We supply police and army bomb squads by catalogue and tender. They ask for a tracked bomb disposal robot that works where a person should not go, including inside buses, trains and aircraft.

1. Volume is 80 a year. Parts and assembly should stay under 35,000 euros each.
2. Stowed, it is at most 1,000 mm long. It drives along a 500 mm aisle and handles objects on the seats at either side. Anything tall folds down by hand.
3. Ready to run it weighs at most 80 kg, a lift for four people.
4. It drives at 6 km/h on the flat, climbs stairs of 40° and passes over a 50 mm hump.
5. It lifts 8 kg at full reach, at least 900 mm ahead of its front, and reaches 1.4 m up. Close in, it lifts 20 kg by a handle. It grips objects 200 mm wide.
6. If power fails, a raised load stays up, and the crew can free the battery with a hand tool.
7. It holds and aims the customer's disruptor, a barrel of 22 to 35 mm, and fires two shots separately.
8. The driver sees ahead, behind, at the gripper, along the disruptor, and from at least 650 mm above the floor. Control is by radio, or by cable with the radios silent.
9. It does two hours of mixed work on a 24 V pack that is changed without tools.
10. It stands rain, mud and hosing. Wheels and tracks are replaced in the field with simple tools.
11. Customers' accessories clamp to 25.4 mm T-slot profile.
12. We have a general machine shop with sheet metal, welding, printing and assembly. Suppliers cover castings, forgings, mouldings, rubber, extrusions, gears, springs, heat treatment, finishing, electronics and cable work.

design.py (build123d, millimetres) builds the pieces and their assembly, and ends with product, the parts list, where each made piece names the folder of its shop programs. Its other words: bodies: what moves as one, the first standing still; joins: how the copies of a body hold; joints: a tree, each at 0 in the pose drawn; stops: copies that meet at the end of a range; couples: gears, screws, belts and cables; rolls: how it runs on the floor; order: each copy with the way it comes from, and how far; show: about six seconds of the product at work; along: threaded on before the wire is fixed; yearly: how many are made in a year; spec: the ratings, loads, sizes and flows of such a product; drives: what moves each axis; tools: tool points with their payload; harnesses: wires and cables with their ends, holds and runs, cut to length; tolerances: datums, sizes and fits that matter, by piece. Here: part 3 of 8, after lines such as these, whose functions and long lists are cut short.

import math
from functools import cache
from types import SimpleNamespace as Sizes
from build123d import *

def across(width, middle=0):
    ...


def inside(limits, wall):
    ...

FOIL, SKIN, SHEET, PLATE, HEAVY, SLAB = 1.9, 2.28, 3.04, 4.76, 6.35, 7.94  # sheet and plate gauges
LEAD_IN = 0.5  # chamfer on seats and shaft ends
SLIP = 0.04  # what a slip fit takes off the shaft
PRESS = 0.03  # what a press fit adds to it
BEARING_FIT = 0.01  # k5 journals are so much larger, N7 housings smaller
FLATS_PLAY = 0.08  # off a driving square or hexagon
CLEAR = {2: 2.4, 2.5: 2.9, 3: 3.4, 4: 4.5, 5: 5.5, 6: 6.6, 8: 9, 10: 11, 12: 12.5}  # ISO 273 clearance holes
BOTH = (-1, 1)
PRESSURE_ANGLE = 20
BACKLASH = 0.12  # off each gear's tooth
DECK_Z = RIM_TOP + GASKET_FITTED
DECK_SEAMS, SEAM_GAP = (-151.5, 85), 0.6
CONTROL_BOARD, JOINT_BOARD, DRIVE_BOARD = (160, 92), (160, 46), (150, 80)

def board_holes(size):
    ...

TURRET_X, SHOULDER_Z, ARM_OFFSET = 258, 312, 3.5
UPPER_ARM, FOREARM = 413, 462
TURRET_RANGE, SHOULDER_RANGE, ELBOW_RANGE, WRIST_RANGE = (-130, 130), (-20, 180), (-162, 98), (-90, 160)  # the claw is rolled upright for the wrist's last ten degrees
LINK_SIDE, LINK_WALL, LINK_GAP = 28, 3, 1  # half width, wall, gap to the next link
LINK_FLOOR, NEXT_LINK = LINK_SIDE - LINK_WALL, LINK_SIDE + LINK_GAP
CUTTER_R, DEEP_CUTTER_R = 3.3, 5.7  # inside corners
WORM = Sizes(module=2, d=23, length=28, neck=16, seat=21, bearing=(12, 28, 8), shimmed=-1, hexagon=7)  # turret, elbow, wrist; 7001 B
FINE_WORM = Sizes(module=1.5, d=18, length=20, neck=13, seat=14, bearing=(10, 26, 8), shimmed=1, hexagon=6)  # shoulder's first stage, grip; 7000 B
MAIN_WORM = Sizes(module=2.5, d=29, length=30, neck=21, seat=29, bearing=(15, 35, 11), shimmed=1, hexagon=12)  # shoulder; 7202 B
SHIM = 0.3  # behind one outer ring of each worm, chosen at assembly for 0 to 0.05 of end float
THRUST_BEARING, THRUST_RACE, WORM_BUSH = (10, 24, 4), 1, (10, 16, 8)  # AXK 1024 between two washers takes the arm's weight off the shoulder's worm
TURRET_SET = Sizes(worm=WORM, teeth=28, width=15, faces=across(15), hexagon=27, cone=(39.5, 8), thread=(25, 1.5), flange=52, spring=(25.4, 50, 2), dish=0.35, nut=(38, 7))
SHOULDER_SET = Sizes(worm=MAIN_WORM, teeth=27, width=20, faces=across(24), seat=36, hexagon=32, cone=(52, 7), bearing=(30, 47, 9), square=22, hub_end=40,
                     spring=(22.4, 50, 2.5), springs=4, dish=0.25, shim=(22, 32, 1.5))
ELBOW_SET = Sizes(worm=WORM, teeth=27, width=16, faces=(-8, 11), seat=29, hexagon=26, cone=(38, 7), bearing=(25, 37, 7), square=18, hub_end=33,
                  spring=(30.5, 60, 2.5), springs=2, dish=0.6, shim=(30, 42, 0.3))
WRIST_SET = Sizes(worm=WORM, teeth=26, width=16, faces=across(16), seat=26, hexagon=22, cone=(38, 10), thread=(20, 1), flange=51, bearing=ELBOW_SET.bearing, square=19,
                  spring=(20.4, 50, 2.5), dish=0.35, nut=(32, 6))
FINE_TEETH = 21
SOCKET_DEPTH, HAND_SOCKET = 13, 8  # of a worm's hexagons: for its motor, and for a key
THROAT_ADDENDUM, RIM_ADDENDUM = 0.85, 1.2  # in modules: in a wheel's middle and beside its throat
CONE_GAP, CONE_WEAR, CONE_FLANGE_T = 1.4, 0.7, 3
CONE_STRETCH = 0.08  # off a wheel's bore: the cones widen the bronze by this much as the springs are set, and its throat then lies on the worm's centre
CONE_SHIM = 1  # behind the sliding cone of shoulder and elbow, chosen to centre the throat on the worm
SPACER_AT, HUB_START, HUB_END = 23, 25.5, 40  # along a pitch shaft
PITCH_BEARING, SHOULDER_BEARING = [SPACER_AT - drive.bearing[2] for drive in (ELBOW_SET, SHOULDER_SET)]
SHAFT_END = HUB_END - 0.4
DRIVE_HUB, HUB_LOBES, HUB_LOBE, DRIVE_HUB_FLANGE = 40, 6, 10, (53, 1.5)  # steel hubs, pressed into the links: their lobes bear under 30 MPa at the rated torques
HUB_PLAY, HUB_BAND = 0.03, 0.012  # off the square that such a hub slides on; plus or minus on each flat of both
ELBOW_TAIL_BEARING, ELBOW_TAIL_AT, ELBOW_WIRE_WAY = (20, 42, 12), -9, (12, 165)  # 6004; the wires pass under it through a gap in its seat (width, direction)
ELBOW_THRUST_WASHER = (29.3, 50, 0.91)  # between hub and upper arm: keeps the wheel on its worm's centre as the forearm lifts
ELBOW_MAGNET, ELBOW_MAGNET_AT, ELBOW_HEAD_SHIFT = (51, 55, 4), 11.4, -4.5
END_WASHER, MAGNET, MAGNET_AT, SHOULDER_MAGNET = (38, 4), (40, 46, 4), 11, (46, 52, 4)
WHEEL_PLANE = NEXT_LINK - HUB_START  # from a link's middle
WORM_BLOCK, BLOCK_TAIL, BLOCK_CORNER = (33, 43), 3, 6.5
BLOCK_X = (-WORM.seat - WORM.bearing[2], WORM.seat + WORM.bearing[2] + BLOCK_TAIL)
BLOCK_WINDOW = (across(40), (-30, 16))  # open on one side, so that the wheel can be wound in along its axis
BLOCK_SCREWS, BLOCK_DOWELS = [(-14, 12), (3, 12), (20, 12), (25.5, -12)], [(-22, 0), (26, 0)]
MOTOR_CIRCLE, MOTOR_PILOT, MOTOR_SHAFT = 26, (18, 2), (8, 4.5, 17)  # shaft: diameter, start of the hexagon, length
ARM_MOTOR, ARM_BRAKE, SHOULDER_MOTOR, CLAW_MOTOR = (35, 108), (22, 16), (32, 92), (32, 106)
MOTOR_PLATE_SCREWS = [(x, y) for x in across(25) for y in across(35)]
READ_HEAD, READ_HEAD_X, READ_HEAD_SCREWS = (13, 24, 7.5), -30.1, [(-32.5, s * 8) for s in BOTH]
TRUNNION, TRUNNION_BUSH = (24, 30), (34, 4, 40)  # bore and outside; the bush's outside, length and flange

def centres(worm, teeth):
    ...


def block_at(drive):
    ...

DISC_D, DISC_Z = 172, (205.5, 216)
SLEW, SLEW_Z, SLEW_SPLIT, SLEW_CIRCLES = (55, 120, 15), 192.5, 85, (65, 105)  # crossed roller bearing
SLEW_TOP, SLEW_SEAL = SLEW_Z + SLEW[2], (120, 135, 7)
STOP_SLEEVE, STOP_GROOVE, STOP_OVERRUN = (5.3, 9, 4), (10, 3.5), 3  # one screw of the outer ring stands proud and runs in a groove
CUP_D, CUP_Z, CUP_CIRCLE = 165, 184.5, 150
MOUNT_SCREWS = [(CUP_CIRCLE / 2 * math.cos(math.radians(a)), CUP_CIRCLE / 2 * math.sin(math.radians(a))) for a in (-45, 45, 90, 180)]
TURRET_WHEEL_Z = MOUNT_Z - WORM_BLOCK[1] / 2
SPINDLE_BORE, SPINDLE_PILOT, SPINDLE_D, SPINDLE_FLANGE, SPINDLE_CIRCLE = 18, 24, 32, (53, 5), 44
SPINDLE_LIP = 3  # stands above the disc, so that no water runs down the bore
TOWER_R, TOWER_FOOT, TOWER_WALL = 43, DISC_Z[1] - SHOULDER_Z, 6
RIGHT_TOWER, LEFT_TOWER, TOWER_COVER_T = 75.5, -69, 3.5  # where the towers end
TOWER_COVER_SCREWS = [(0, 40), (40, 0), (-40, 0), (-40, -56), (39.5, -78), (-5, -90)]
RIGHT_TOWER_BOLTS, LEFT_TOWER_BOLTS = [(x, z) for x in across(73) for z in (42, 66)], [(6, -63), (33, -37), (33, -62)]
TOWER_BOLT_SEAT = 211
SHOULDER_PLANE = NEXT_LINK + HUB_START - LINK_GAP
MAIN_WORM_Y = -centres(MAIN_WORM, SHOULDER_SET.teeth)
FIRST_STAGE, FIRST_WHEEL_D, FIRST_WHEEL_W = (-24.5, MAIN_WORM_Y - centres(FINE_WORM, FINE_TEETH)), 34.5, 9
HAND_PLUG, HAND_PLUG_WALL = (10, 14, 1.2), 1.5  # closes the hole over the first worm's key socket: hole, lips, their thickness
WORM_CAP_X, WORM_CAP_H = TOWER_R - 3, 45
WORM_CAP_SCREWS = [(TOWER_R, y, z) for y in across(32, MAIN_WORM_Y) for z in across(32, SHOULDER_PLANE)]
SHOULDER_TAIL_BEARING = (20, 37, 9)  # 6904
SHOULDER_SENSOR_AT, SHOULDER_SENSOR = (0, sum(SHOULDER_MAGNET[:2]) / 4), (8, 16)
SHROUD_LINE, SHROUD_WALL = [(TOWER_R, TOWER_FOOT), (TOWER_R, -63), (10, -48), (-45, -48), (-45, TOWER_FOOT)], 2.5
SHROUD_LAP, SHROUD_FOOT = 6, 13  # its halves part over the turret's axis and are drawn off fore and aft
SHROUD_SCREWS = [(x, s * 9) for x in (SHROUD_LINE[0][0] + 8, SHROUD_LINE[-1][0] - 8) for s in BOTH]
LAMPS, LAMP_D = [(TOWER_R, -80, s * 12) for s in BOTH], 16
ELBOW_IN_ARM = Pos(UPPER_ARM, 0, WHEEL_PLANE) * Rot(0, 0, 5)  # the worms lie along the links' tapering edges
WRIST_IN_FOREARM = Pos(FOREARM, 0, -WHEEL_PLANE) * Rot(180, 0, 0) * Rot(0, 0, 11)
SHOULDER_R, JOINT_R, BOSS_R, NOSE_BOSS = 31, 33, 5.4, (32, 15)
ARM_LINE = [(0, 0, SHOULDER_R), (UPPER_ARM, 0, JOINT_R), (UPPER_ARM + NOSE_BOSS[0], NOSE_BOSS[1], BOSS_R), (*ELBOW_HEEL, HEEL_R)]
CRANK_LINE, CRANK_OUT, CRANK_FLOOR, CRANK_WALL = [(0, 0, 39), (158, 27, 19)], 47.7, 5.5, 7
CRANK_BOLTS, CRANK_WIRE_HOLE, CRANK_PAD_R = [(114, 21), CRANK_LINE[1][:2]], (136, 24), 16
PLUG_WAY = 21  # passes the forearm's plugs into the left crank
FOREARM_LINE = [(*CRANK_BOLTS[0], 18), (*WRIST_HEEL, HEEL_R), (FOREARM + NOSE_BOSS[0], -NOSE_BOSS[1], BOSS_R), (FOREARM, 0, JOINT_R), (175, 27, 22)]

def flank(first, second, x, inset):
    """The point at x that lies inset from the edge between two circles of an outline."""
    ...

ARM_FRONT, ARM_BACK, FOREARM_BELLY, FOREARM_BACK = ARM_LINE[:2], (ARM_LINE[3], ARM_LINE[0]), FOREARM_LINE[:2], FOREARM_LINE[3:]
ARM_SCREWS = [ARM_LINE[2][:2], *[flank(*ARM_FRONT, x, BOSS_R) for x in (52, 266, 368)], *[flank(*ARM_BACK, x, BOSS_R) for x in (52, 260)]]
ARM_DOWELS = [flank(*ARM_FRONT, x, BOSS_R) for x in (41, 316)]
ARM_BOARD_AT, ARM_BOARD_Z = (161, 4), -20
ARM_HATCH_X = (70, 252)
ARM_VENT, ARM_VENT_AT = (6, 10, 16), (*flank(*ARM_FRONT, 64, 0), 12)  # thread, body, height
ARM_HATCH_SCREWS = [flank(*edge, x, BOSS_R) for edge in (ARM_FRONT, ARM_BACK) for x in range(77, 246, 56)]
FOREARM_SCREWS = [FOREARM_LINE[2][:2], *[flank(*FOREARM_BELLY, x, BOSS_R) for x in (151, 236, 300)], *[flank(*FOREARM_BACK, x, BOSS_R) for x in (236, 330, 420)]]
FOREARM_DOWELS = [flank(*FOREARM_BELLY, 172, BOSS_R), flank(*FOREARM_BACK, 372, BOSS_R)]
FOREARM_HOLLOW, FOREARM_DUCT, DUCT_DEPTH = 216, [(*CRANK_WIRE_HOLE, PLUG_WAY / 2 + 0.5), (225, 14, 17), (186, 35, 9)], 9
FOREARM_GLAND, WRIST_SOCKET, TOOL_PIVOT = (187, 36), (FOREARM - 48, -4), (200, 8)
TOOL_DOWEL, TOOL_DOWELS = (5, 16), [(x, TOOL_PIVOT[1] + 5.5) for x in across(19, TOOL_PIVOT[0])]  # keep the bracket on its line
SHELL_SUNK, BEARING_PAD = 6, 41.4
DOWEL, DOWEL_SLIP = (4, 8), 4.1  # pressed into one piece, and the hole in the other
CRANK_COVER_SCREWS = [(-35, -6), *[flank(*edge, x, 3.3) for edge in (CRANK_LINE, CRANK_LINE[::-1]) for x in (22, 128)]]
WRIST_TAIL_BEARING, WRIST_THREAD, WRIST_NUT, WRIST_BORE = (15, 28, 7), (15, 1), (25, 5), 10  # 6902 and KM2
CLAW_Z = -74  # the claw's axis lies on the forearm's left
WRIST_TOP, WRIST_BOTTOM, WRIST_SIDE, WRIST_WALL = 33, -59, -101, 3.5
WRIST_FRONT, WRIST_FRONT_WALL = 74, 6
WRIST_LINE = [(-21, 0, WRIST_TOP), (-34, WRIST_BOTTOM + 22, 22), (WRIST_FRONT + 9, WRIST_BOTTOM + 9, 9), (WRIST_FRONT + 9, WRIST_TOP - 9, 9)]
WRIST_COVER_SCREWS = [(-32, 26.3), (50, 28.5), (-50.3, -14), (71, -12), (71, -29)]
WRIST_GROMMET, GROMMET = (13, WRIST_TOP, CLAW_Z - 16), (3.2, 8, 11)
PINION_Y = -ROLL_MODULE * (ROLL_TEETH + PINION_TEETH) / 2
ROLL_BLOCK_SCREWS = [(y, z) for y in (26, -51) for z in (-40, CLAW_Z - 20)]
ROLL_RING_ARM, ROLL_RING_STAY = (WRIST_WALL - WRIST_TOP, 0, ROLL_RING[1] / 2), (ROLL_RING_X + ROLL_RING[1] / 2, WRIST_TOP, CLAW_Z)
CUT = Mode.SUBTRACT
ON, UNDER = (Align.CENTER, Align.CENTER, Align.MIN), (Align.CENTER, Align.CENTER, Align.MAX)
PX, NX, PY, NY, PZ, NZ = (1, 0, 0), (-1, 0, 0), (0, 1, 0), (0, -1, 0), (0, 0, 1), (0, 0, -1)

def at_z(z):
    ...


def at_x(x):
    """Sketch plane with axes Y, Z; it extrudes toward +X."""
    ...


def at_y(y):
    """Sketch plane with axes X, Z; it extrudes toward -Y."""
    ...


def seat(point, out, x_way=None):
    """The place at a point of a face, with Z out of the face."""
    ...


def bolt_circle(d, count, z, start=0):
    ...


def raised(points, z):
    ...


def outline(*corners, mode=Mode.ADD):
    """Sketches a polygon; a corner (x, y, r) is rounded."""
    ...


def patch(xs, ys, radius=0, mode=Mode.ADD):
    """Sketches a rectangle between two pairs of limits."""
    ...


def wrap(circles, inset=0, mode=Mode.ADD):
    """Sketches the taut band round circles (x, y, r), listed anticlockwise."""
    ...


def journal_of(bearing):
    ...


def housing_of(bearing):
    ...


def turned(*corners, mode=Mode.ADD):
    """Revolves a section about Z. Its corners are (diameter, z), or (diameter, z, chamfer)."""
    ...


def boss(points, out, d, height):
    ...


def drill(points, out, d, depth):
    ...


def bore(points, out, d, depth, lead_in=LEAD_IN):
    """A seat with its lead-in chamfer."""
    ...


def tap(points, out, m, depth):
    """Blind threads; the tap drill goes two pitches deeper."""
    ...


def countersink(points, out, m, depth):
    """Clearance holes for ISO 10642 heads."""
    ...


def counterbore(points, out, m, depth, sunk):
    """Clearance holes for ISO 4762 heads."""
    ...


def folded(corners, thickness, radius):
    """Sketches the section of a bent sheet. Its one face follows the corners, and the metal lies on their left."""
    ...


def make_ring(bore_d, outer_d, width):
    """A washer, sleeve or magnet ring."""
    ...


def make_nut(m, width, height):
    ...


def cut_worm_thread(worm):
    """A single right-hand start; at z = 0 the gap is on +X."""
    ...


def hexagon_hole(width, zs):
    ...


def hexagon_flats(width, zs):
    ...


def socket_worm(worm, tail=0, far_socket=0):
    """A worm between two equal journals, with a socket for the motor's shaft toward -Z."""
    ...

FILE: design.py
def make_first_stage_worm():
    """A key in its outer end winds the shoulder without power: 24 turns lift the stowed elbow clear of the battery pack."""
    return socket_worm(FINE_WORM, far_socket=HAND_SOCKET)


def make_shoulder_worm():
    worm, spigot, wheel = MAIN_WORM, WORM_BUSH[0] - SLIP, FIRST_STAGE[0] + FIRST_WHEEL_W / 2
    rear, front, tip = 0.5 - worm.seat - THRUST_BEARING[2] - WORM_BUSH[2], worm.seat - SHIM, worm.d + 2 * worm.module
    with BuildPart() as shaft:
        turned((0, rear), (spigot, rear, LEAD_IN), (spigot, 0.2 - worm.seat), (14, 0.2 - worm.seat), (14, wheel), (worm.neck, wheel), (worm.neck, -worm.length / 2),
               (tip, -worm.length / 2), (tip, worm.length / 2), (worm.neck, worm.length / 2), (worm.neck, front), (journal_of(worm.bearing), front),
               (journal_of(worm.bearing), WORM_CAP_X - 0.2, LEAD_IN), (0, WORM_CAP_X - 0.2))
        cut_worm_thread(worm)
        hexagon_flats(worm.hexagon, (0.2 - worm.seat, wheel))
    return shaft.part


def wheel_diameter(worm, teeth, addendum=RIM_ADDENDUM):
    return worm.module * (teeth + 2 * addendum)


def throat_radius(worm):
    return worm.d / 2 - THROAT_ADDENDUM * worm.module


def gap_section(worm, teeth, z):
    """What the worm's thread sweeps out of a right-hand wheel at z, as the two turn together. The gap lies on +X, and its root is round."""
    m, pitch, middle = worm.module, worm.module * teeth / 2, centres(worm, teeth)
    root = middle - math.sqrt((worm.d / 2 + 1.25 * m) ** 2 - z ** 2)
    foot, top = root + m / 2, max(pitch + (RIM_ADDENDUM + 0.1) * m, root + m)

    def swept(r, x, side):
        """The angle at which the thread's flank at x crosses the wheel's circle r."""
        half = math.pi * m / 4 + BACKLASH / 4 - (math.hypot(middle - x, z) - worm.d / 2) * math.tan(math.radians(PRESSURE_ANGLE))
        return (half + side * m / 2 * math.atan2(z, middle - x)) / pitch + abs(math.acos(x / r) - math.sqrt(r * r - x * x) / pitch)

    point = lambda r, side: Vector(r, 0).rotate(Axis.Z, side * math.degrees(max(swept(r, root + (r - root) * k / 60, side) for k in range(60))))
    right, left = [[point(foot + (top - foot) * k / 2, side) for k in range(3)] for side in BOTH]
    with BuildSketch(at_z(z), mode=Mode.PRIVATE) as section:
        with BuildLine():
            ThreePointArc(left[0], (left[0] + right[0]).normalized() * root, right[0])
            ThreePointArc(*right)
            ThreePointArc(right[-1], (left[-1] + right[-1]).normalized() * top, left[-1])
            ThreePointArc(*left[::-1])
        make_face()
    return section.sketch


def tooth_gap(worm, teeth, width):
    """It runs out at the wheel's faces, or in its rim if the wheel is wider than the worm."""
    reach = worm.d / 2 + 1.25 * worm.module
    angle = min(math.asin(min((width / 2 + 0.5) / reach, 1)), math.acos((worm.d / 2 - (RIM_ADDENDUM + 0.2) * worm.module) / reach))
    with BuildPart(mode=Mode.PRIVATE) as gap:
        loft([gap_section(worm, teeth, reach * math.sin(angle * k / 4)) for k in range(-4, 5)])
    return gap.part


def throated(blank, worm, teeth, width):
    """A wheel that wraps round its worm about z = 0, where a tooth is on +X."""
    gap = tooth_gap(worm, teeth, width)
    with BuildPart() as wheel:
        add(blank)
        Torus(centres(worm, teeth), throat_radius(worm), mode=CUT)
        with PolarLocations(0, teeth, 180 / teeth):
            add(gap, mode=CUT)
    return wheel.part


def cone_stations(drive):
    """The two mouths of a wheel's double cone, and its waist between them."""
    low, high = drive.faces
    return low, (low + high) / 2, high


def cone_at(drive, z):
    (d, angle), (low, waist, high) = drive.cone, cone_stations(drive)
    return d - 2 * (high - waist - abs(z - waist)) * math.tan(math.radians(angle))


def cone_corners(drive, side):
    """The tip and the base of the cone that enters a wheel from -Z or from +Z."""
    tip = cone_stations(drive)[1] + side * CONE_GAP / 2
    return [(cone_at(drive, tip), tip), (drive.cone[0], drive.faces[side > 0])]


def clutch_wheel_blank(drive):
    low, waist, high = cone_stations(drive)
    with BuildPart() as blank:
        Cylinder(wheel_diameter(drive.worm, drive.teeth) / 2, drive.width)
        boss([(0, 0, low)], PZ, wheel_diameter(drive.worm, drive.teeth, -1), high - low)
        turned((0, low), *[(cone_at(drive, z) - CONE_STRETCH, z) for z in (low, waist, high)], (0, high), mode=CUT)
    return blank.part


def clutch_wheel(drive):
    return throated(clutch_wheel_blank(drive), drive.worm, drive.teeth, drive.width)


def first_stage_blank():
    with BuildPart() as blank:
        Cylinder(FIRST_WHEEL_D / 2, FIRST_WHEEL_W)
        hexagon_hole(MAIN_WORM.hexagon, (-FIRST_WHEEL_W, FIRST_WHEEL_W))
    return blank.part


def make_first_stage_wheel():
    return throated(first_stage_blank(), FINE_WORM, FINE_TEETH, FIRST_WHEEL_W)


def clutch_stack(drive):
    """Turret and wrist: where the sliding cone's flange ends and begins, and where the spring and the nut begin."""
    face = drive.faces[0] - CONE_WEAR
    spring = face - CONE_FLANGE_T - drive.spring[2] - drive.dish
    return face, face - CONE_FLANGE_T, spring, spring - drive.nut[1]


def spring_stack(drive):
    """Shoulder and elbow: where each spring begins, and where the last one and the shaft end."""
    return [drive.hub_end + drive.shim[2] + k * (drive.spring[2] + drive.dish) for k in range(drive.springs + 1)]


def cone_back(drive):
    return SPACER_AT - drive.bearing[2] - CONE_SHIM


def square_flats(width, zs, radius=0):
    with BuildSketch(at_z(zs[0]), mode=Mode.PRIVATE) as flats:
        Circle(width)
        patch(across(width), across(width), radius, CUT)
    extrude(flats.sketch, amount=zs[1] - zs[0], mode=CUT)


def lifting_shaft(drive, tail_bearing, tail_at, nose):
    """Tail journal, cone, hexagon, journal and square. The springs press the loose cone through the hub and the bearing's inner ring, which slide on the shaft.
    The hexagon ends short of the shim, and the square runs on under the spacer, so that both can follow the cone as it beds in and wears."""
    tail, journal, (tip, base) = journal_of(tail_bearing), drive.bearing[0] - BEARING_FIT, cone_corners(drive, -1)
    start, flats_end, end = tail_at - tail_bearing[2] + 0.2, cone_back(drive) - CONE_GAP, spring_stack(drive)[-1]
    with BuildPart() as shaft:
        turned((0, start), (tail, start, LEAD_IN), (tail, tail_at), (tail + 4, tail_at), (tail + 4, base[1] - 0.5), (base[0], base[1] - 0.5), base, tip,
               (drive.seat, tip[1]), (drive.seat, flats_end), (journal, flats_end), *nose(journal, end), (0, end))
        hexagon_flats(drive.hexagon, (tip[1] + 0.2, flats_end))
        square_flats(drive.square - HUB_PLAY, (HUB_START - CONE_GAP, end))
        tap([(0, 0, end)], PZ, 8, 18)
        bore([(0, 0, end)], PZ, 8, 2, 1.3)
    return shaft.part


def make_elbow_shaft():
    return lifting_shaft(ELBOW_SET, ELBOW_TAIL_BEARING, ELBOW_TAIL_AT, lambda journal, end: [(journal, end)])


def make_shoulder_shaft():
    """Its round nose guides the springs."""
    step, guide = SHOULDER_SET.hub_end - CONE_GAP, SHOULDER_SET.shim[0] - 0.2
    return lifting_shaft(SHOULDER_SET, SHOULDER_TAIL_BEARING, -SHOULDER_BEARING, lambda journal, end: [(journal, step), (guide, step), (guide, end, LEAD_IN)])

def make_wrist_shaft():
    """Tail journal, thread, hexagon, cone, encoder seat, journal, square and thread; hollow, for the claw's cable."""
    drive, tail, journal, (tip, base) = WRIST_SET, journal_of(WRIST_TAIL_BEARING), journal_of(WRIST_SET.bearing), cone_corners(WRIST_SET, 1)
    (face, plate, spring, nut), (m, pitch), nose = clutch_stack(drive), WRIST_THREAD, HUB_END + WRIST_NUT[1] + 0.6
    start, shoulder, collar, top = -LINK_SIDE - WHEEL_PLANE, -PITCH_BEARING - 2 * WHEEL_PLANE, base[1] + 1, PITCH_BEARING - 1
    with BuildPart() as shaft:
        turned((WRIST_BORE, start, 1.5), (tail, start, LEAD_IN), (tail, shoulder), (tail + 3, shoulder), (tail + 3, nut - 0.5),
               (drive.thread[0], nut - 0.5, LEAD_IN), (drive.thread[0], plate + CONE_WEAR), (drive.seat, plate + CONE_WEAR), (drive.seat, tip[1]), tip, base,
               (base[0], collar), (MAGNET[1], collar), (MAGNET[1], MAGNET_AT), (MAGNET[0] - 0.1, MAGNET_AT), (MAGNET[0] - 0.1, top, LEAD_IN),
               (journal + 3.6, top), (journal + 3.6, PITCH_BEARING), (journal, PITCH_BEARING), (journal, SHAFT_END, 1),
               (m - 1.4 * pitch, SHAFT_END), (m - 1.4 * pitch, HUB_END + 1.1), (m, HUB_END + 1.1), (m, nose, LEAD_IN), (WRIST_BORE, nose, 1.5))
        hexagon_flats(drive.hexagon, (plate + CONE_WEAR, tip[1] - 0.2))
        square_flats(drive.square - FLATS_PLAY, (HUB_START - 0.2, SHAFT_END), CUTTER_R)
    return shaft.part


def lobes(grow=0):
    with BuildSketch(mode=Mode.PRIVATE) as section:
        Circle(DRIVE_HUB / 2 + grow)
        with PolarLocations(DRIVE_HUB / 2, HUB_LOBES):
            Circle(HUB_LOBE / 2 + grow)
        fillet([v for v in section.vertices() if math.hypot(v.X, v.Y) < DRIVE_HUB / 2 + 1], CUTTER_R - grow)
    return section.sketch


def drive_hub(drive, guide=0):
    """Takes a square's torque into the aluminium; its guide, if it has one, centres the springs."""
    with BuildPart() as hub:
        boss([(0, 0, HUB_START)], PZ, *DRIVE_HUB_FLANGE)
        extrude(Pos(0, 0, HUB_START) * lobes(PRESS / 2), amount=drive.hub_end - HUB_START, dir=PZ)
        if guide:
            boss([(0, 0, drive.hub_end)], PZ, drive.shim[0] - 0.1, guide)
        Box(drive.square, drive.square, 2 * HUB_END, align=ON, mode=CUT)
    return hub.part


def make_shoulder_hub():
    return drive_hub(SHOULDER_SET)


def make_elbow_hub():
    return drive_hub(ELBOW_SET, spring_stack(ELBOW_SET)[-1] - ELBOW_SET.hub_end - 0.5)


def make_elbow_thrust_washer():
    """Rides on the spacer ring. The bearing's lip holds the shaft one way, and this washer the other."""
    bore_d, outer_d, thickness = ELBOW_THRUST_WASHER
    with BuildPart() as washer:
        with BuildSketch():
            Circle(outer_d / 2)
            Circle(bore_d / 2, mode=CUT)
        extrude(amount=thickness)
    return washer.part


def hub_seat(drive):
    """What a link gives up to its drive hub."""
    with BuildPart(mode=Mode.PRIVATE) as room:
        boss([(0, 0, HUB_START)], PZ, DRIVE_HUB_FLANGE[0] + 0.4, DRIVE_HUB_FLANGE[1])
        extrude(Pos(0, 0, HUB_START) * lobes(), amount=drive.hub_end - HUB_START, dir=PZ)
    return room.part


def clutch_cone(drive):
    """Slides on the shaft's hexagon."""
    (face, back, spring, nut), (tip, base) = clutch_stack(drive), cone_corners(drive, -1)
    with BuildPart() as cone:
        turned((0, back), (drive.flange, back, LEAD_IN), (drive.flange, face), (base[0], face), base, tip, (0, tip[1]))
        hexagon_hole(drive.hexagon, (back, tip[1]))
    return cone.part


def make_clutch_cone():
    return clutch_cone(WRIST_SET)


def make_turret_clutch_cone():
    return clutch_cone(TURRET_SET)


def make_turret_hub_cone():
    """Lies against the spindle's shoulder and carries the encoder's ring."""
    (tip, base), top = cone_corners(TURRET_SET, 1), MAGNET_AT + MAGNET[2]
    with BuildPart() as cone:
        turned((0, tip[1]), tip, base, (base[0], base[1] + 1), (MAGNET[0] + 2, base[1] + 1), (MAGNET[0] + 2, MAGNET_AT),
               (MAGNET[0] - 0.1, MAGNET_AT), (MAGNET[0] - 0.1, top, LEAD_IN), (0, top))
        hexagon_hole(TURRET_SET.hexagon, (tip[1], top))
    return cone.part


def make_shoulder_clutch_cone():
    (tip, base), back = cone_corners(SHOULDER_SET, 1), cone_back(SHOULDER_SET)
    with BuildPart() as cone:
        turned((0, tip[1]), tip, base, (base[0], back), (0, back))
        hexagon_hole(SHOULDER_SET.hexagon, (tip[1], back))
    return cone.part


def make_elbow_clutch_cone():
    """Its flange carries the encoder's ring."""
    (tip, base), back, flange = cone_corners(ELBOW_SET, 1), cone_back(ELBOW_SET), ELBOW_MAGNET[0] - 0.1
    with BuildPart() as cone:
        turned((0, tip[1]), tip, base, (base[0], base[1] + CONE_WEAR), (flange, base[1] + CONE_WEAR), (flange, back, LEAD_IN), (0, back))
        hexagon_hole(ELBOW_SET.hexagon, (tip[1], back))
    return cone.part


def make_disc_spring(drive):
    """As fitted: it bears with its inner edge below and its outer edge above."""
    inner, outer, thickness = drive.spring
    with BuildPart() as spring:
        turned((inner, 0), (inner + 2, 0), (outer, drive.dish), (outer, thickness + drive.dish), (outer - 2, thickness + drive.dish), (inner, thickness))
    return spring.part


def make_shim(worm):
    return make_ring(worm.bearing[1] - 7, worm.bearing[1] - 0.2, SHIM)


@cache
def make_slotted_nut(m, outer, height):
    """DIN 981."""
    with BuildPart() as nut:
        add(make_ring(m, outer, height))
        with PolarLocations(outer / 2, 4):
            Box(4, 4, height, align=ON, mode=CUT)
    return nut.part


@cache
def make_end_washer():
    with BuildPart() as washer:
        turned((0, 0), (END_WASHER[0], 0), (*END_WASHER, LEAD_IN), (0, END_WASHER[1]))
        countersink([(0, 0, END_WASHER[1])], PZ, 8, END_WASHER[1])
    return washer.part


@cache
def make_worm_block():
    """The worm lies along X, the wheel comes in from -Y, and the face toward +Z is screwed down."""
    half, top, seat_d = WORM_BLOCK[0] / 2, WORM_BLOCK[1] / 2, housing_of(WORM.bearing)
    with BuildPart() as block:
        with BuildSketch():
            outline((BLOCK_X[0], -half), (BLOCK_X[1], -half), (BLOCK_X[1], half, BLOCK_CORNER), (BLOCK_X[0], half))
        extrude(amount=top, both=True)
        bore([(BLOCK_X[0], 0, 0)], NX, seat_d, -2 * BLOCK_X[0])
        drill([(BLOCK_X[0], 0, 0)], NX, WORM.bearing[1] - 6, BLOCK_X[1] - BLOCK_X[0])  # an anvil backs the far inner ring through the tail
        with BuildSketch(at_y(-half / 2)):
            patch(*BLOCK_WINDOW, CUTTER_R)
        extrude(amount=half, mode=CUT)
        tap([(BLOCK_X[0], *p) for p in MOTOR_PLATE_SCREWS], NX, 3, 6.5)
        tap(raised(BLOCK_SCREWS, top), PZ, 4, 8.4)
        drill(raised(BLOCK_DOWELS, top), PZ, DOWEL[0], DOWEL[1] - LINK_WALL + 0.5)
    return block.part


@cache
def make_motor_plate():
    """Carries the gearmotor and holds the near worm bearing in."""
    with BuildPart() as plate:
        with BuildSketch():
            RectangleRounded(WORM_BLOCK[0], WORM_BLOCK[1] - 1, 3)
        extrude(amount=PLATE)
        bore([(0, 0, 0)], NZ, MOTOR_PILOT[0], PLATE)
        countersink(bolt_circle(MOTOR_CIRCLE, 4, PLATE, 45), PZ, 3, PLATE)
        drill(raised(MOTOR_PLATE_SCREWS, PLATE), PZ, CLEAR[3], PLATE)
    return plate.part


@cache
def make_gearmotor(d, length):
    with BuildPart() as motor:
        turned((0, -length), (d, -length, 1), (d, -0.42 * length), (d - 1, -0.41 * length), (d, -0.4 * length), (d, 0, LEAD_IN), (MOTOR_PILOT[0] - SLIP, 0), (MOTOR_PILOT[0] - SLIP, MOTOR_PILOT[1]), (0, MOTOR_PILOT[1]))
        drill([(0, 0, MOTOR_PILOT[1])], PZ, MOTOR_SHAFT[0] + 0.06, 12 + MOTOR_PILOT[1])
        drill(bolt_circle(MOTOR_CIRCLE, 4, 0, 45), PZ, 3, 7)
    return motor.part


@cache
def make_arm_gearmotor():
    with BuildPart() as motor:
        add(make_gearmotor(*ARM_MOTOR))
        boss([(0, 0, -ARM_MOTOR[1])], NZ, *ARM_BRAKE)
    return motor.part


@cache
def make_gearmotor_shaft(hexagon):
    d, start, end = MOTOR_SHAFT
    with BuildPart() as shaft:
        turned((0, -12), (d, -12), (d, end, 1), (0, end))
        hexagon_flats(hexagon, (start, end))
    return shaft.part


@cache
def make_read_head():
    with BuildPart() as head:
        with Locations((READ_HEAD_X, 0)):
            Box(*READ_HEAD, align=UNDER)
        drill(raised(READ_HEAD_SCREWS, 0), PZ, CLEAR[3], READ_HEAD[2])
    return head.part


@cache
def make_trunnion_bush():
    outer, length, flange = TRUNNION_BUSH
    with BuildPart() as bush:
        turned((TRUNNION[1], 0.2 - LINK_GAP), (flange, 0.2 - LINK_GAP), (flange, 0), (outer, 0), (outer, length, LEAD_IN), (TRUNNION[1], length))
    return bush.part


def trunnion(wall):
    """The hollow pivot on a link's left side, through which the wires pass."""
    end = TRUNNION_BUSH[1] - LINK_SIDE
    turned((0, -NEXT_LINK), (TRUNNION[1] - 0.1, -NEXT_LINK), (TRUNNION[1] - 0.1, end, LEAD_IN), (0, end))
    bore([(0, 0, end)], PZ, TRUNNION[0], end + NEXT_LINK + wall, 1.5)
    bore([(0, 0, -NEXT_LINK - wall)], NZ, TRUNNION[0], wall, 2)


# ==== Turret ====
def make_turret_cup():
    """Hangs under the deck and carries the bearing's inner ring."""
    well = SLEW_Z - 1
    with BuildPart() as cup:
        turned((SPINDLE_D + 6, CUP_Z, LEAD_IN), (CUP_D, CUP_Z, 1), (CUP_D, DECK_Z, LEAD_IN), (SLEW_SEAL[1], DECK_Z, 1), (SLEW_SEAL[1], well), (SLEW_SPLIT - 7, well),
               (SLEW_SPLIT - 7, SLEW_Z), (SLEW[0] - SLIP, SLEW_Z), (SLEW[0] - SLIP, SLEW_Z + 3, LEAD_IN), (SPINDLE_D + 6, SLEW_Z + 3))
        first, last = inside(TURRET_RANGE, -STOP_OVERRUN)
        with BuildSketch(at_z(well)):
            with BuildLine(mode=Mode.PRIVATE) as path:
                CenterArc((0, 0), SLEW_CIRCLES[1] / 2, 22.5 + first, last - first)
            SlotArc(path.edge(), STOP_GROOVE[0])
        extrude(amount=STOP_GROOVE[1], dir=NZ, mode=CUT)
        tap(bolt_circle(CUP_CIRCLE, 8, DECK_Z, 22.5), PZ, 6, 10.8)
        tap(raised(MOUNT_SCREWS, CUP_Z), NZ, 5, 9)
        countersink(bolt_circle(SLEW_CIRCLES[0], 8, CUP_Z), NZ, 5, SLEW_Z - CUP_Z)
    return cup.part


def make_slew_inner_ring():
    with BuildPart() as ring:
        turned((SLEW[0], 0), (SLEW_SPLIT - 1, 0), (SLEW_SPLIT - 0.06, SLEW[2] / 2), (SLEW_SPLIT - 1, SLEW[2]), (SLEW[0], SLEW[2]))
        drill(bolt_circle(SLEW_CIRCLES[0], 8, 0), NZ, 5, SLEW[2])
    return ring.part


def make_slew_outer_ring():
    with BuildPart() as ring:
        add(make_ring(SLEW_SPLIT, *SLEW[1:]))
        counterbore(bolt_circle(SLEW_CIRCLES[1], 8, 0, 22.5), NZ, 5, SLEW[2], 5.4)
    return ring.part


def on_disc(points, z):
    """Points (X, Z) of the towers, on the disc."""
    return [(x, ARM_OFFSET - side, z) for x, side in points]


def make_turret_disc():
    (under, top), relief = DISC_Z, SLEW_TOP + 1
    with BuildPart() as disc:
        turned((SPINDLE_PILOT, relief, LEAD_IN), (SLEW_SPLIT + 7, relief), (SLEW_SPLIT + 7, SLEW_TOP), (SLEW[1] + SLIP, SLEW_TOP), (SLEW[1] + SLIP, under, LEAD_IN),
               (DISC_D, under, LEAD_IN), (DISC_D, top, 1.5), (SPINDLE_PILOT, top))
        drill(bolt_circle(SLEW_CIRCLES[1], 8, top, 22.5), PZ, 5, top - under)  # tapped
        drill(bolt_circle(SPINDLE_CIRCLE, 6, top), PZ, 4, top - under)  # tapped
        drill(on_disc(RIGHT_TOWER_BOLTS + LEFT_TOWER_BOLTS, top), PZ, CLEAR[6], top - under)
        drill(on_disc(RIGHT_TOWER_BOLTS + LEFT_TOWER_BOLTS, under), NZ, 12, TOWER_BOLT_SEAT - under)
        drill(on_disc(SHROUD_SCREWS, top), PZ, 3, top - under)  # tapped; the bearing's outer ring closes them below
    return disc.part


def make_turret_spindle():
    m, (flange, thickness), top = TURRET_SET.thread[0], SPINDLE_FLANGE, SLEW_TOP + 1 - TURRET_WHEEL_Z
    (face, plate, spring, nut), mouth = clutch_stack(TURRET_SET), DISC_Z[1] + SPINDLE_LIP - TURRET_WHEEL_Z
    with BuildPart() as spindle:
        turned((SPINDLE_BORE, nut - 0.5, 1), (m, nut - 0.5, LEAD_IN), (m, plate + CONE_WEAR), (SPINDLE_D, plate + CONE_WEAR), (SPINDLE_D, top - thickness),
               (flange, top - thickness, LEAD_IN), (flange, top), (SPINDLE_PILOT - SLIP, top), (SPINDLE_PILOT - SLIP, mouth, LEAD_IN), (SPINDLE_BORE, mouth, 1.5))
        hexagon_flats(TURRET_SET.hexagon, (plate + CONE_WEAR, MAGNET_AT + MAGNET[2]))
        drill(bolt_circle(SPINDLE_CIRCLE, 6, top), PZ, CLEAR[4], thickness)
    return spindle.part


def make_turret_drive_mount():
    with BuildPart() as mount:
        with BuildSketch():
            wrap([(x, y, 7.5) for x, y in (*MOUNT_SCREWS[:3], (-30, 62), MOUNT_SCREWS[3], (-30, -24))])
            Circle(SPINDLE_D / 2 + 4, mode=CUT)
        extrude(amount=PLATE)
        drill(raised(MOUNT_SCREWS, PLATE), PZ, CLEAR[5], PLATE)
        drill(raised(READ_HEAD_SCREWS, PLATE), PZ, 3, PLATE)  # tapped
        with Locations((0, centres(WORM, TURRET_SET.teeth))):
            countersink(raised(BLOCK_SCREWS, PLATE), PZ, 4, PLATE)
            drill(raised(BLOCK_DOWELS, PLATE), PZ, DOWEL_SLIP, PLATE)
    return mount.part


def tower_outline(inset=0, foot=TOWER_FOOT):
    Circle(TOWER_R - inset)
    patch(across(2 * (TOWER_R - inset)), (foot, 0))


def make_right_tower():
    """The shoulder's gearbox: three crossing bores take the wheel and the two worms."""
    bearing_d, bearing_w = SHOULDER_SET.bearing[1:]
    floor, fine, thrust_face = SHOULDER_PLANE - SHOULDER_BEARING, FINE_WORM.bearing, WORM_CAP_X + MAIN_WORM.seat + THRUST_BEARING[2]
    with BuildPart() as tower:
        with BuildSketch(at_z(NEXT_LINK)):
            tower_outline()
            patch((WORM_CAP_X, TOWER_R), across(WORM_CAP_H + 0.4, MAIN_WORM_Y), mode=CUT)
        extrude(amount=RIGHT_TOWER - NEXT_LINK)
        bore([(0, 0, RIGHT_TOWER)], PZ, 2 * (TOWER_R - TOWER_WALL), RIGHT_TOWER - floor)
        bore([(0, 0, floor)], PZ, housing_of(SHOULDER_SET.bearing), bearing_w)
        drill([(0, 0, floor)], PZ, bearing_d - 5, floor)
        mouth = [(WORM_CAP_X, MAIN_WORM_Y, SHOULDER_PLANE)]
        bore(mouth, PX, housing_of(MAIN_WORM.bearing), WORM_CAP_X + MAIN_WORM.seat + 1.5)
        drill(mouth, PX, THRUST_BEARING[1] + 1, thrust_face)
        drill(mouth, PX, WORM_BUSH[1] - PRESS, thrust_face + WORM_BUSH[2])
        drill(mouth, PX, WORM_BUSH[1] - 0.5, thrust_face + WORM_BUSH[2] + 0.6)  # the reamer's run-out
        bore([(*FIRST_STAGE, RIGHT_TOWER)], PZ, housing_of(fine), 2 * (FINE_WORM.seat + fine[2]))
        drill([(*FIRST_STAGE, RIGHT_TOWER)], PZ, fine[1] - 6, RIGHT_TOWER)
        tap([(FIRST_STAGE[0] + x, FIRST_STAGE[1] + y, NEXT_LINK) for x, y in MOTOR_PLATE_SCREWS], NZ, 3, 6)
        tap([(WORM_CAP_X, *p[1:]) for p in WORM_CAP_SCREWS], PX, 4, 8.5)
        tap(raised(TOWER_COVER_SCREWS, RIGHT_TOWER), PZ, 3, 5.5)
        tap([(x, TOWER_FOOT, z) for x, z in RIGHT_TOWER_BOLTS], NY, 6, 10.5)
    return tower.part


def make_right_tower_cover():
    inner, outer, bearing_d = SHOULDER_PLANE + SHOULDER_BEARING, RIGHT_TOWER + TOWER_COVER_T, SHOULDER_TAIL_BEARING[1]
    pilot = 2 * (TOWER_R - TOWER_WALL) - SLIP
    with BuildPart() as cover:
        with BuildSketch(at_z(RIGHT_TOWER)):
            tower_outline(foot=TOWER_FOOT + 0.5)
        extrude(amount=TOWER_COVER_T)
        turned((0, inner), (pilot, inner, LEAD_IN), (pilot, RIGHT_TOWER), (0, RIGHT_TOWER))
        bore([(0, 0, inner)], NZ, bearing_d + BEARING_FIT, SHOULDER_TAIL_BEARING[2] + 0.2)  # the ring floats as the cones wear
        drill([(0, 0, inner)], NZ, bearing_d - 5, SHOULDER_TAIL_BEARING[2] + 0.6)
        drill([(*FIRST_STAGE, RIGHT_TOWER)], NZ, FINE_WORM.bearing[1] - 6, TOWER_COVER_T - HAND_PLUG_WALL)
        drill([(*FIRST_STAGE, outer)], PZ, HAND_PLUG[0], TOWER_COVER_T)
        drill(raised(TOWER_COVER_SCREWS, outer), PZ, CLEAR[3], TOWER_COVER_T)
    return cover.part


def make_hand_drive_plug():
    hole, lip, thickness = HAND_PLUG
    with BuildPart() as plug:
        turned((0, -HAND_PLUG_WALL - thickness), (hole + 2, -HAND_PLUG_WALL - thickness, 0.8), (hole + 2, -HAND_PLUG_WALL), (hole, -HAND_PLUG_WALL), (hole, 0), (lip, 0),
               (lip, thickness, 0.8), (0, thickness))
    return plug.part


def make_worm_cap():
    with BuildPart() as cap:
        with BuildSketch(at_x(WORM_CAP_X)):
            patch(across(WORM_CAP_H, MAIN_WORM_Y), (NEXT_LINK, RIGHT_TOWER - 0.2))
        extrude(amount=TOWER_R - WORM_CAP_X)
        drill([(WORM_CAP_X, MAIN_WORM_Y, SHOULDER_PLANE)], NX, MAIN_WORM.bearing[1] - 7, 0.6)
        countersink(WORM_CAP_SCREWS, PX, 4, TOWER_R - WORM_CAP_X)
    return cap.part


def soften(sketch, radius):
    """Rounds a pocket's corners for the cutter."""
    core = offset(sketch, -radius, mode=Mode.PRIVATE)
    return Sketch([offset(face, radius, mode=Mode.PRIVATE).face() for face in core.faces()])


def make_left_tower():
    """Hollow: it holds the motor's tail and the slack of the arm's wires."""
    motor_r, floor = SHOULDER_MOTOR[0] / 2 + 0.6, TOWER_FOOT + 14
    with BuildPart() as tower:
        with BuildSketch(at_z(LEFT_TOWER)):
            tower_outline()
        extrude(amount=-NEXT_LINK - LEFT_TOWER)
        with BuildSketch(at_z(LEFT_TOWER)) as room:
            tower_outline(TOWER_WALL, floor)
            fillet(room.vertices().group_by(Axis.Y)[0], 9)
        extrude(amount=-NEXT_LINK - LEFT_TOWER - TOWER_WALL, mode=CUT)
        with BuildSketch(at_z(LEFT_TOWER)):
            with Locations(FIRST_STAGE):
                Circle(motor_r)
            patch((FIRST_STAGE[0], 24), (floor, floor + 24), 8)
        extrude(amount=-LEFT_TOWER, mode=CUT)
        trunnion(TOWER_WALL)
        drill([(*SHOULDER_SENSOR_AT, -NEXT_LINK)], PZ, SHOULDER_SENSOR[0], TOWER_WALL)  # tapped
        tap(raised(TOWER_COVER_SCREWS, LEFT_TOWER), NZ, 3, 6)
        tap([(x, TOWER_FOOT, z) for x, z in LEFT_TOWER_BOLTS], NY, 6, 10.5)
    return tower.part


def make_left_tower_cover():
    with BuildPart() as cover:
        with BuildSketch():
            tower_outline(-0.5, TOWER_FOOT + 0.5)
        extrude(amount=SHEET)
        drill(raised(TOWER_COVER_SCREWS, SHEET), PZ, CLEAR[3], SHEET)
    return cover.part


def make_shoulder_sensor():
    with BuildPart() as sensor:
        Cylinder(SHOULDER_SENSOR[0] / 2, TOWER_WALL + 0.4, align=UNDER)
        with BuildSketch():
            RegularPolygon(5, 6, major_radius=False)
        extrude(amount=SHOULDER_SENSOR[1] - TOWER_WALL)
    return sensor.part


def shroud_half(line, foot, *laps):
    """Closes half of the space between the towers."""
    with BuildSketch(mode=Mode.PRIVATE) as section:
        folded(line, SHROUD_WALL, 2)
        for xs, ys in ((foot, (TOWER_FOOT, TOWER_FOOT + SHROUD_WALL)), *laps):
            patch(xs, ys)
    extrude(section.sketch, amount=NEXT_LINK - 0.3, both=True)
    drill([(x, TOWER_FOOT, z) for x, z in SHROUD_SCREWS if foot[0] < x < foot[1]], NY, CLEAR[3], SHROUD_WALL)


def make_front_shroud():
    """Carries the lamps; its lip reaches under the rear half."""
    front, roof = SHROUD_LINE[0][0], SHROUD_LINE[2][1]
    lip = roof - SHROUD_WALL - 0.3
    with BuildPart() as shroud:
        shroud_half([*SHROUD_LINE[:3], (SEAM_GAP / 2, roof)], (front, front + SHROUD_FOOT), (across(2 * SHROUD_LAP), (lip - 2, lip)), ((SEAM_GAP / 2, SHROUD_LAP), (lip, roof)))
        drill(LAMPS, PX, LAMP_D + 0.2, SHROUD_WALL)
    return shroud.part


def make_rear_shroud():
    """Covers the shoulder's motor, which comes out through the left tower."""
    rear, roof = SHROUD_LINE[3]
    with BuildPart() as shroud:
        shroud_half([(-SEAM_GAP / 2, roof), *SHROUD_LINE[3:]], (rear - SHROUD_FOOT, rear))
    return shroud.part


def make_lamp():
    with BuildPart() as lamp:
        turned((0, -12), (LAMP_D, -12, 1), (LAMP_D, 0), (20, 0), (19, 3), (14, 3), (13, 2), (0, 2))
    return lamp.part


# ==== Upper arm, cranks and forearm ====
def link_half(line, side, bosses, hubs=(), start=-SHOULDER_R):
    """A half shell on one side of z = 0, hollow from start on; at each hub (x, radius, depth) the floor lies less deep."""
    with BuildSketch(mode=Mode.PRIVATE) as shape:
        wrap(line)
    extrude(shape.sketch, amount=side * LINK_SIDE)
    for depth in sorted({LINK_FLOOR, *[hub[2] for hub in hubs]}):
        with BuildSketch(mode=Mode.PRIVATE) as room:
            wrap(line, LINK_WALL)
            patch((start - FOREARM, start), across(FOREARM), mode=CUT)
            with Locations(*bosses):
                Circle(BOSS_R, mode=CUT)
            for x, radius in [hub[:2] for hub in hubs if depth > hub[2]]:
                with Locations((x, 0)):
                    Circle(radius, mode=CUT)
            pocket = soften(room.sketch, CUTTER_R)
        extrude(pocket, amount=depth, dir=(0, 0, side), mode=CUT)


def join_halves(side, screw_places, dowel_places):
    """The right half takes the screw heads, the left half the threads."""
    if side > 0:
        counterbore(raised(screw_places, LINK_SIDE), PZ, 4, LINK_SIDE, SHELL_SUNK)
        drill(raised(dowel_places, 0), NZ, DOWEL_SLIP, DOWEL[1] / 2 + 0.5)
    else:
        tap(raised(screw_places, 0), PZ, 4, 9.5)
        drill(raised(dowel_places, 0), PZ, DOWEL[0], DOWEL[1] / 2)


def drive_seats(joint, drive, head_shift=0):
    """What a worm drive needs in the half that carries it."""
    outer, head_screws = LINK_SIDE - WHEEL_PLANE, [(x + head_shift, y) for x, y in READ_HEAD_SCREWS]
    with BuildSketch(Plane(joint).offset(PITCH_BEARING), mode=Mode.PRIVATE) as pad:
        wrap([(0, 0, BEARING_PAD / 2), *[(*p, 5) for p in head_screws[::-1]]])
    extrude(pad.sketch, amount=outer - PITCH_BEARING)
    with Locations(joint):
        bore([(0, 0, PITCH_BEARING)], NZ, housing_of(drive.bearing), drive.bearing[2])
        drill([(0, 0, outer)], PZ, drive.bearing[1] - 5, LINK_WALL)
        tap(raised(head_screws, PITCH_BEARING), NZ, 3, 5.3)
        with Locations(block_at(drive)):
            countersink(raised(BLOCK_SCREWS, outer), PZ, 4, LINK_WALL)
            drill(raised(BLOCK_DOWELS, outer), PZ, DOWEL_SLIP, LINK_WALL)


def hatch_outline(inset, radius):
    start, end = inside(ARM_HATCH_X, inset)
    outline(*[(*flank(*edge, x, inset), radius) for edge, x in ((ARM_FRONT, start), (ARM_FRONT, end), (ARM_BACK, end), (ARM_BACK, start))])


def make_upper_arm_right():
    hub = SHOULDER_PLANE - SHOULDER_SET.hub_end
    with BuildPart() as half:
        link_half(ARM_LINE, 1, ARM_SCREWS + ARM_DOWELS + ARM_HATCH_SCREWS, [(0, SHOULDER_R, hub)])
        with BuildSketch(at_z(hub)):
            hatch_outline(2 * BOSS_R + 0.4, 6)
        extrude(amount=LINK_SIDE, mode=CUT)
        add(Pos(0, 0, SHOULDER_PLANE) * FLIPPED * hub_seat(SHOULDER_SET), mode=CUT)
        drive_seats(ELBOW_IN_ARM, ELBOW_SET, ELBOW_HEAD_SHIFT)
        join_halves(1, ARM_SCREWS, ARM_DOWELS)
        tap(raised(ARM_HATCH_SCREWS, LINK_SIDE), PZ, 3, 7)
        with Locations((0, -1)):
            drill([ARM_VENT_AT], NY, ARM_VENT[0], LINK_WALL + 2)  # tapped
    return half.part


def make_arm_vent():
    """Lets the sealed arm breathe; the thread points to -Z."""
    m, body, height = ARM_VENT
    with BuildPart() as vent:
        turned((0, -m), (m, -m, LEAD_IN), (m, 0), (body - 1, 0), (body - 1, height, 1.5), (0, height))
        add(make_nut(m, body, 4))
    return vent.part


def make_upper_arm_left():
    posts = [(ARM_BOARD_AT[0] + x, ARM_BOARD_AT[1] + y) for x, y in board_holes(JOINT_BOARD)]
    (seat_d, seat_w), mouth, floor = ELBOW_TAIL_BEARING[1:], WHEEL_PLANE + ELBOW_TAIL_AT, TRUNNION_BUSH[1] - LINK_SIDE
    with BuildPart() as half:
        link_half(ARM_LINE, -1, ARM_SCREWS + ARM_DOWELS, [(0, SHOULDER_R, -ARM_BOARD_Z), (UPPER_ARM, seat_d / 2 + 6, -mouth)])
        boss(raised(posts, -LINK_SIDE), PZ, 7, LINK_SIDE + ARM_BOARD_Z)
        bore([(UPPER_ARM, 0, mouth)], PZ, seat_d + BEARING_FIT, seat_w + CONE_WEAR)  # the ring floats as the cones wear
        drill([(UPPER_ARM, 0, mouth)], PZ, seat_d - 4, mouth - floor)
        with BuildSketch(at_z(floor)):
            with Locations(Pos(UPPER_ARM, 0) * Rot(0, 0, ELBOW_WIRE_WAY[1])):
                patch((0, JOINT_R), across(ELBOW_WIRE_WAY[0]))
        extrude(amount=-floor, mode=CUT)
        bore([(0, 0, -LINK_SIDE), (UPPER_ARM, 0, -LINK_SIDE)], NZ, TRUNNION_BUSH[0] - PRESS, LINK_SIDE + ARM_BOARD_Z)
        add(Pos(0, 0, -LINK_SIDE) * make_ring(SHOULDER_MAGNET[0] - 1, SHOULDER_MAGNET[1] + 0.1, SHOULDER_MAGNET[2]), mode=CUT)
        join_halves(-1, ARM_SCREWS, ARM_DOWELS)
        tap(raised(posts, ARM_BOARD_Z), PZ, 3, 5.2)
    return half.part


def make_arm_hatch():
    with BuildPart() as hatch:
        with BuildSketch():
            hatch_outline(0.5, 4)
        extrude(amount=FOIL)
        drill(raised(ARM_HATCH_SCREWS, FOIL), PZ, CLEAR[3], FOIL)
    return hatch.part


def crank_body(side, room):
    with BuildSketch(at_z(side * NEXT_LINK), mode=Mode.PRIVATE) as shape:
        wrap(CRANK_LINE)
    extrude(shape.sketch, amount=side * (CRANK_OUT - NEXT_LINK))
    with BuildSketch(at_z(side * (NEXT_LINK + CRANK_FLOOR)), mode=Mode.PRIVATE) as pocket:
        wrap(room, CRANK_WALL)
    extrude(pocket.sketch, amount=side * CRANK_OUT, mode=CUT)
    with BuildSketch(at_z(side * LINK_SIDE), mode=Mode.PRIVATE) as pad:  # seats on the forearm
        wrap([(*p, CRANK_PAD_R) for p in CRANK_BOLTS])
    extrude(pad.sketch, amount=side * LINK_GAP)
    countersink(raised(CRANK_BOLTS, side * (NEXT_LINK + CRANK_FLOOR)), (0, 0, side), 8, CRANK_FLOOR + LINK_GAP)
    tap(raised(CRANK_COVER_SCREWS, side * CRANK_OUT), (0, 0, side), 3, 6.5)


def make_right_crank():
    """Takes the elbow's torque to the forearm."""
    with BuildPart() as crank:
        crank_body(1, [(62, 10.5, 31), CRANK_LINE[1]])
        drill([(0, 0, CRANK_OUT)], PZ, ELBOW_SET.spring[1] + 1, CRANK_OUT - ELBOW_SET.hub_end - WHEEL_PLANE)
        add(Pos(0, 0, WHEEL_PLANE) * hub_seat(ELBOW_SET), mode=CUT)
    return crank.part

def make_left_crank():
    """Leads the wires from the elbow's trunnion to the forearm."""
    with BuildPart() as crank:
        crank_body(-1, CRANK_LINE)
        trunnion(CRANK_FLOOR)
        bore([(*CRANK_WIRE_HOLE, -NEXT_LINK - CRANK_FLOOR)], NZ, PLUG_WAY + 1, CRANK_FLOOR + LINK_GAP)
    return crank.part


def make_crank_cover():
    with BuildPart() as cover:
        with BuildSketch():
            wrap(CRANK_LINE)
        extrude(amount=SKIN)
        drill(raised(CRANK_COVER_SCREWS, SKIN), PZ, CLEAR[3], SKIN)
    return cover.part


def forearm_half(side):
    link_half(FOREARM_LINE, side, FOREARM_SCREWS + FOREARM_DOWELS, start=FOREARM_HOLLOW)
    with BuildSketch(mode=Mode.PRIVATE) as duct:
        wrap(FOREARM_DUCT)
    extrude(duct.sketch, amount=side * DUCT_DEPTH, mode=CUT)
    join_halves(side, FOREARM_SCREWS, FOREARM_DOWELS)
    tap(raised(CRANK_BOLTS, side * LINK_SIDE), (0, 0, side), 8, 17)


def make_forearm_right():
    floor = PITCH_BEARING + WHEEL_PLANE
    with BuildPart() as half:
        forearm_half(1)
        boss([(FOREARM, 0, LINK_SIDE)], NZ, 36, LINK_SIDE - floor)
        boss([(*WRIST_SOCKET, LINK_SIDE)], NZ, 20, LINK_SIDE - floor)
        bore([(FOREARM, 0, floor)], NZ, housing_of(WRIST_TAIL_BEARING), WRIST_TAIL_BEARING[2] + 0.2)
        drill([(FOREARM, 0, floor)], NZ, WRIST_TAIL_BEARING[1] - 7, LINK_SIDE)
        drill(raised([FOREARM_GLAND, WRIST_SOCKET], LINK_SIDE), PZ, 10.5, LINK_SIDE - DUCT_DEPTH)
        drill(raised([FOREARM_GLAND, WRIST_SOCKET], LINK_SIDE), PZ, 12, 10)  # tapped M12 x 1.5
        drill([(*TOOL_PIVOT, LINK_SIDE)], PZ, 10, LINK_SIDE - DUCT_DEPTH)  # tapped
        drill([(*TOOL_PIVOT, 0)], NZ, 14, DUCT_DEPTH)
        drill(raised(TOOL_DOWELS, LINK_SIDE), PZ, TOOL_DOWEL[0] + 0.1, TOOL_DOWEL[1] / 2 + 0.5)
    return half.part


def make_forearm_left():
    with BuildPart() as half:
        forearm_half(-1)
        drive_seats(WRIST_IN_FOREARM, WRIST_SET)
        drill([(*CRANK_WIRE_HOLE, -LINK_SIDE)], NZ, PLUG_WAY, LINK_SIDE)
    return half.part


# ==== Wrist and claw ====
def make_wrist_housing():
    floor, motor_face = -HUB_END - WHEEL_PLANE, seat((WRIST_FRONT, PINION_Y, CLAW_Z), PX, NY)
    with BuildPart() as housing:
        with BuildSketch(at_z(WRIST_SIDE)):
            wrap(WRIST_LINE)
            patch((WRIST_FRONT, FOREARM), across(FOREARM), mode=CUT)
        extrude(amount=-NEXT_LINK - WRIST_SIDE)
        with BuildSketch(mode=Mode.PRIVATE) as room:
            wrap(WRIST_LINE, WRIST_WALL)
            patch((WRIST_FRONT - WRIST_FRONT_WALL, FOREARM), across(FOREARM), mode=CUT)
            with Locations(*WRIST_COVER_SCREWS[:3]):
                Circle(4.5, mode=CUT)
            pocket = soften(room.sketch, DEEP_CUTTER_R)
        extrude(Pos(0, 0, floor) * pocket, amount=floor - WRIST_SIDE, dir=NZ, mode=CUT)
        drill([(WRIST_FRONT - WRIST_FRONT_WALL - 4.7, WRIST_BOTTOM + WRIST_WALL + 4.2, WRIST_SIDE)], NZ, 2 * DEEP_CUTTER_R, floor - WRIST_SIDE)  # frees the motor's corner
        with BuildSketch(at_z(floor)):
            RectangleRounded(WRIST_SET.square, WRIST_SET.square, CUTTER_R)
        extrude(amount=-floor, mode=CUT)
        drill([(WRIST_FRONT, 0, CLAW_Z)], PX, CLAW_MOTOR[0] + 0.8, WRIST_FRONT_WALL)
        with Locations(motor_face):
            drill([(0, 0, 0)], PZ, MOTOR_PILOT[0], WRIST_FRONT_WALL)
            countersink(bolt_circle(MOTOR_CIRCLE, 4, 0, 45), PZ, 3, WRIST_FRONT_WALL)
        with BuildSketch(at_x(WRIST_FRONT)):  # the roll motor's shaft comes in from the side
            patch(across(MOTOR_SHAFT[0] + 0.6, PINION_Y), (WRIST_SIDE, CLAW_Z))
        extrude(amount=-WRIST_FRONT_WALL, mode=CUT)
        tap([(WRIST_FRONT, *p) for p in ROLL_BLOCK_SCREWS], PX, 4, 9)
        tap(raised(WRIST_COVER_SCREWS, WRIST_SIDE), NZ, 3, 6)
        drill([WRIST_GROMMET], PY, GROMMET[1], WRIST_WALL)
        drill([ROLL_RING_STAY], PY, CLEAR[3], WRIST_WALL)
    return housing.part


def make_wrist_cover():
    with BuildPart() as cover:
        with BuildSketch():
            wrap(WRIST_LINE)
            patch((WRIST_FRONT - 0.1, FOREARM), across(FOREARM), mode=CUT)
        extrude(amount=SHEET)
        drill(raised(WRIST_COVER_SCREWS, SHEET), PZ, CLEAR[3], SHEET)
    return cover.part
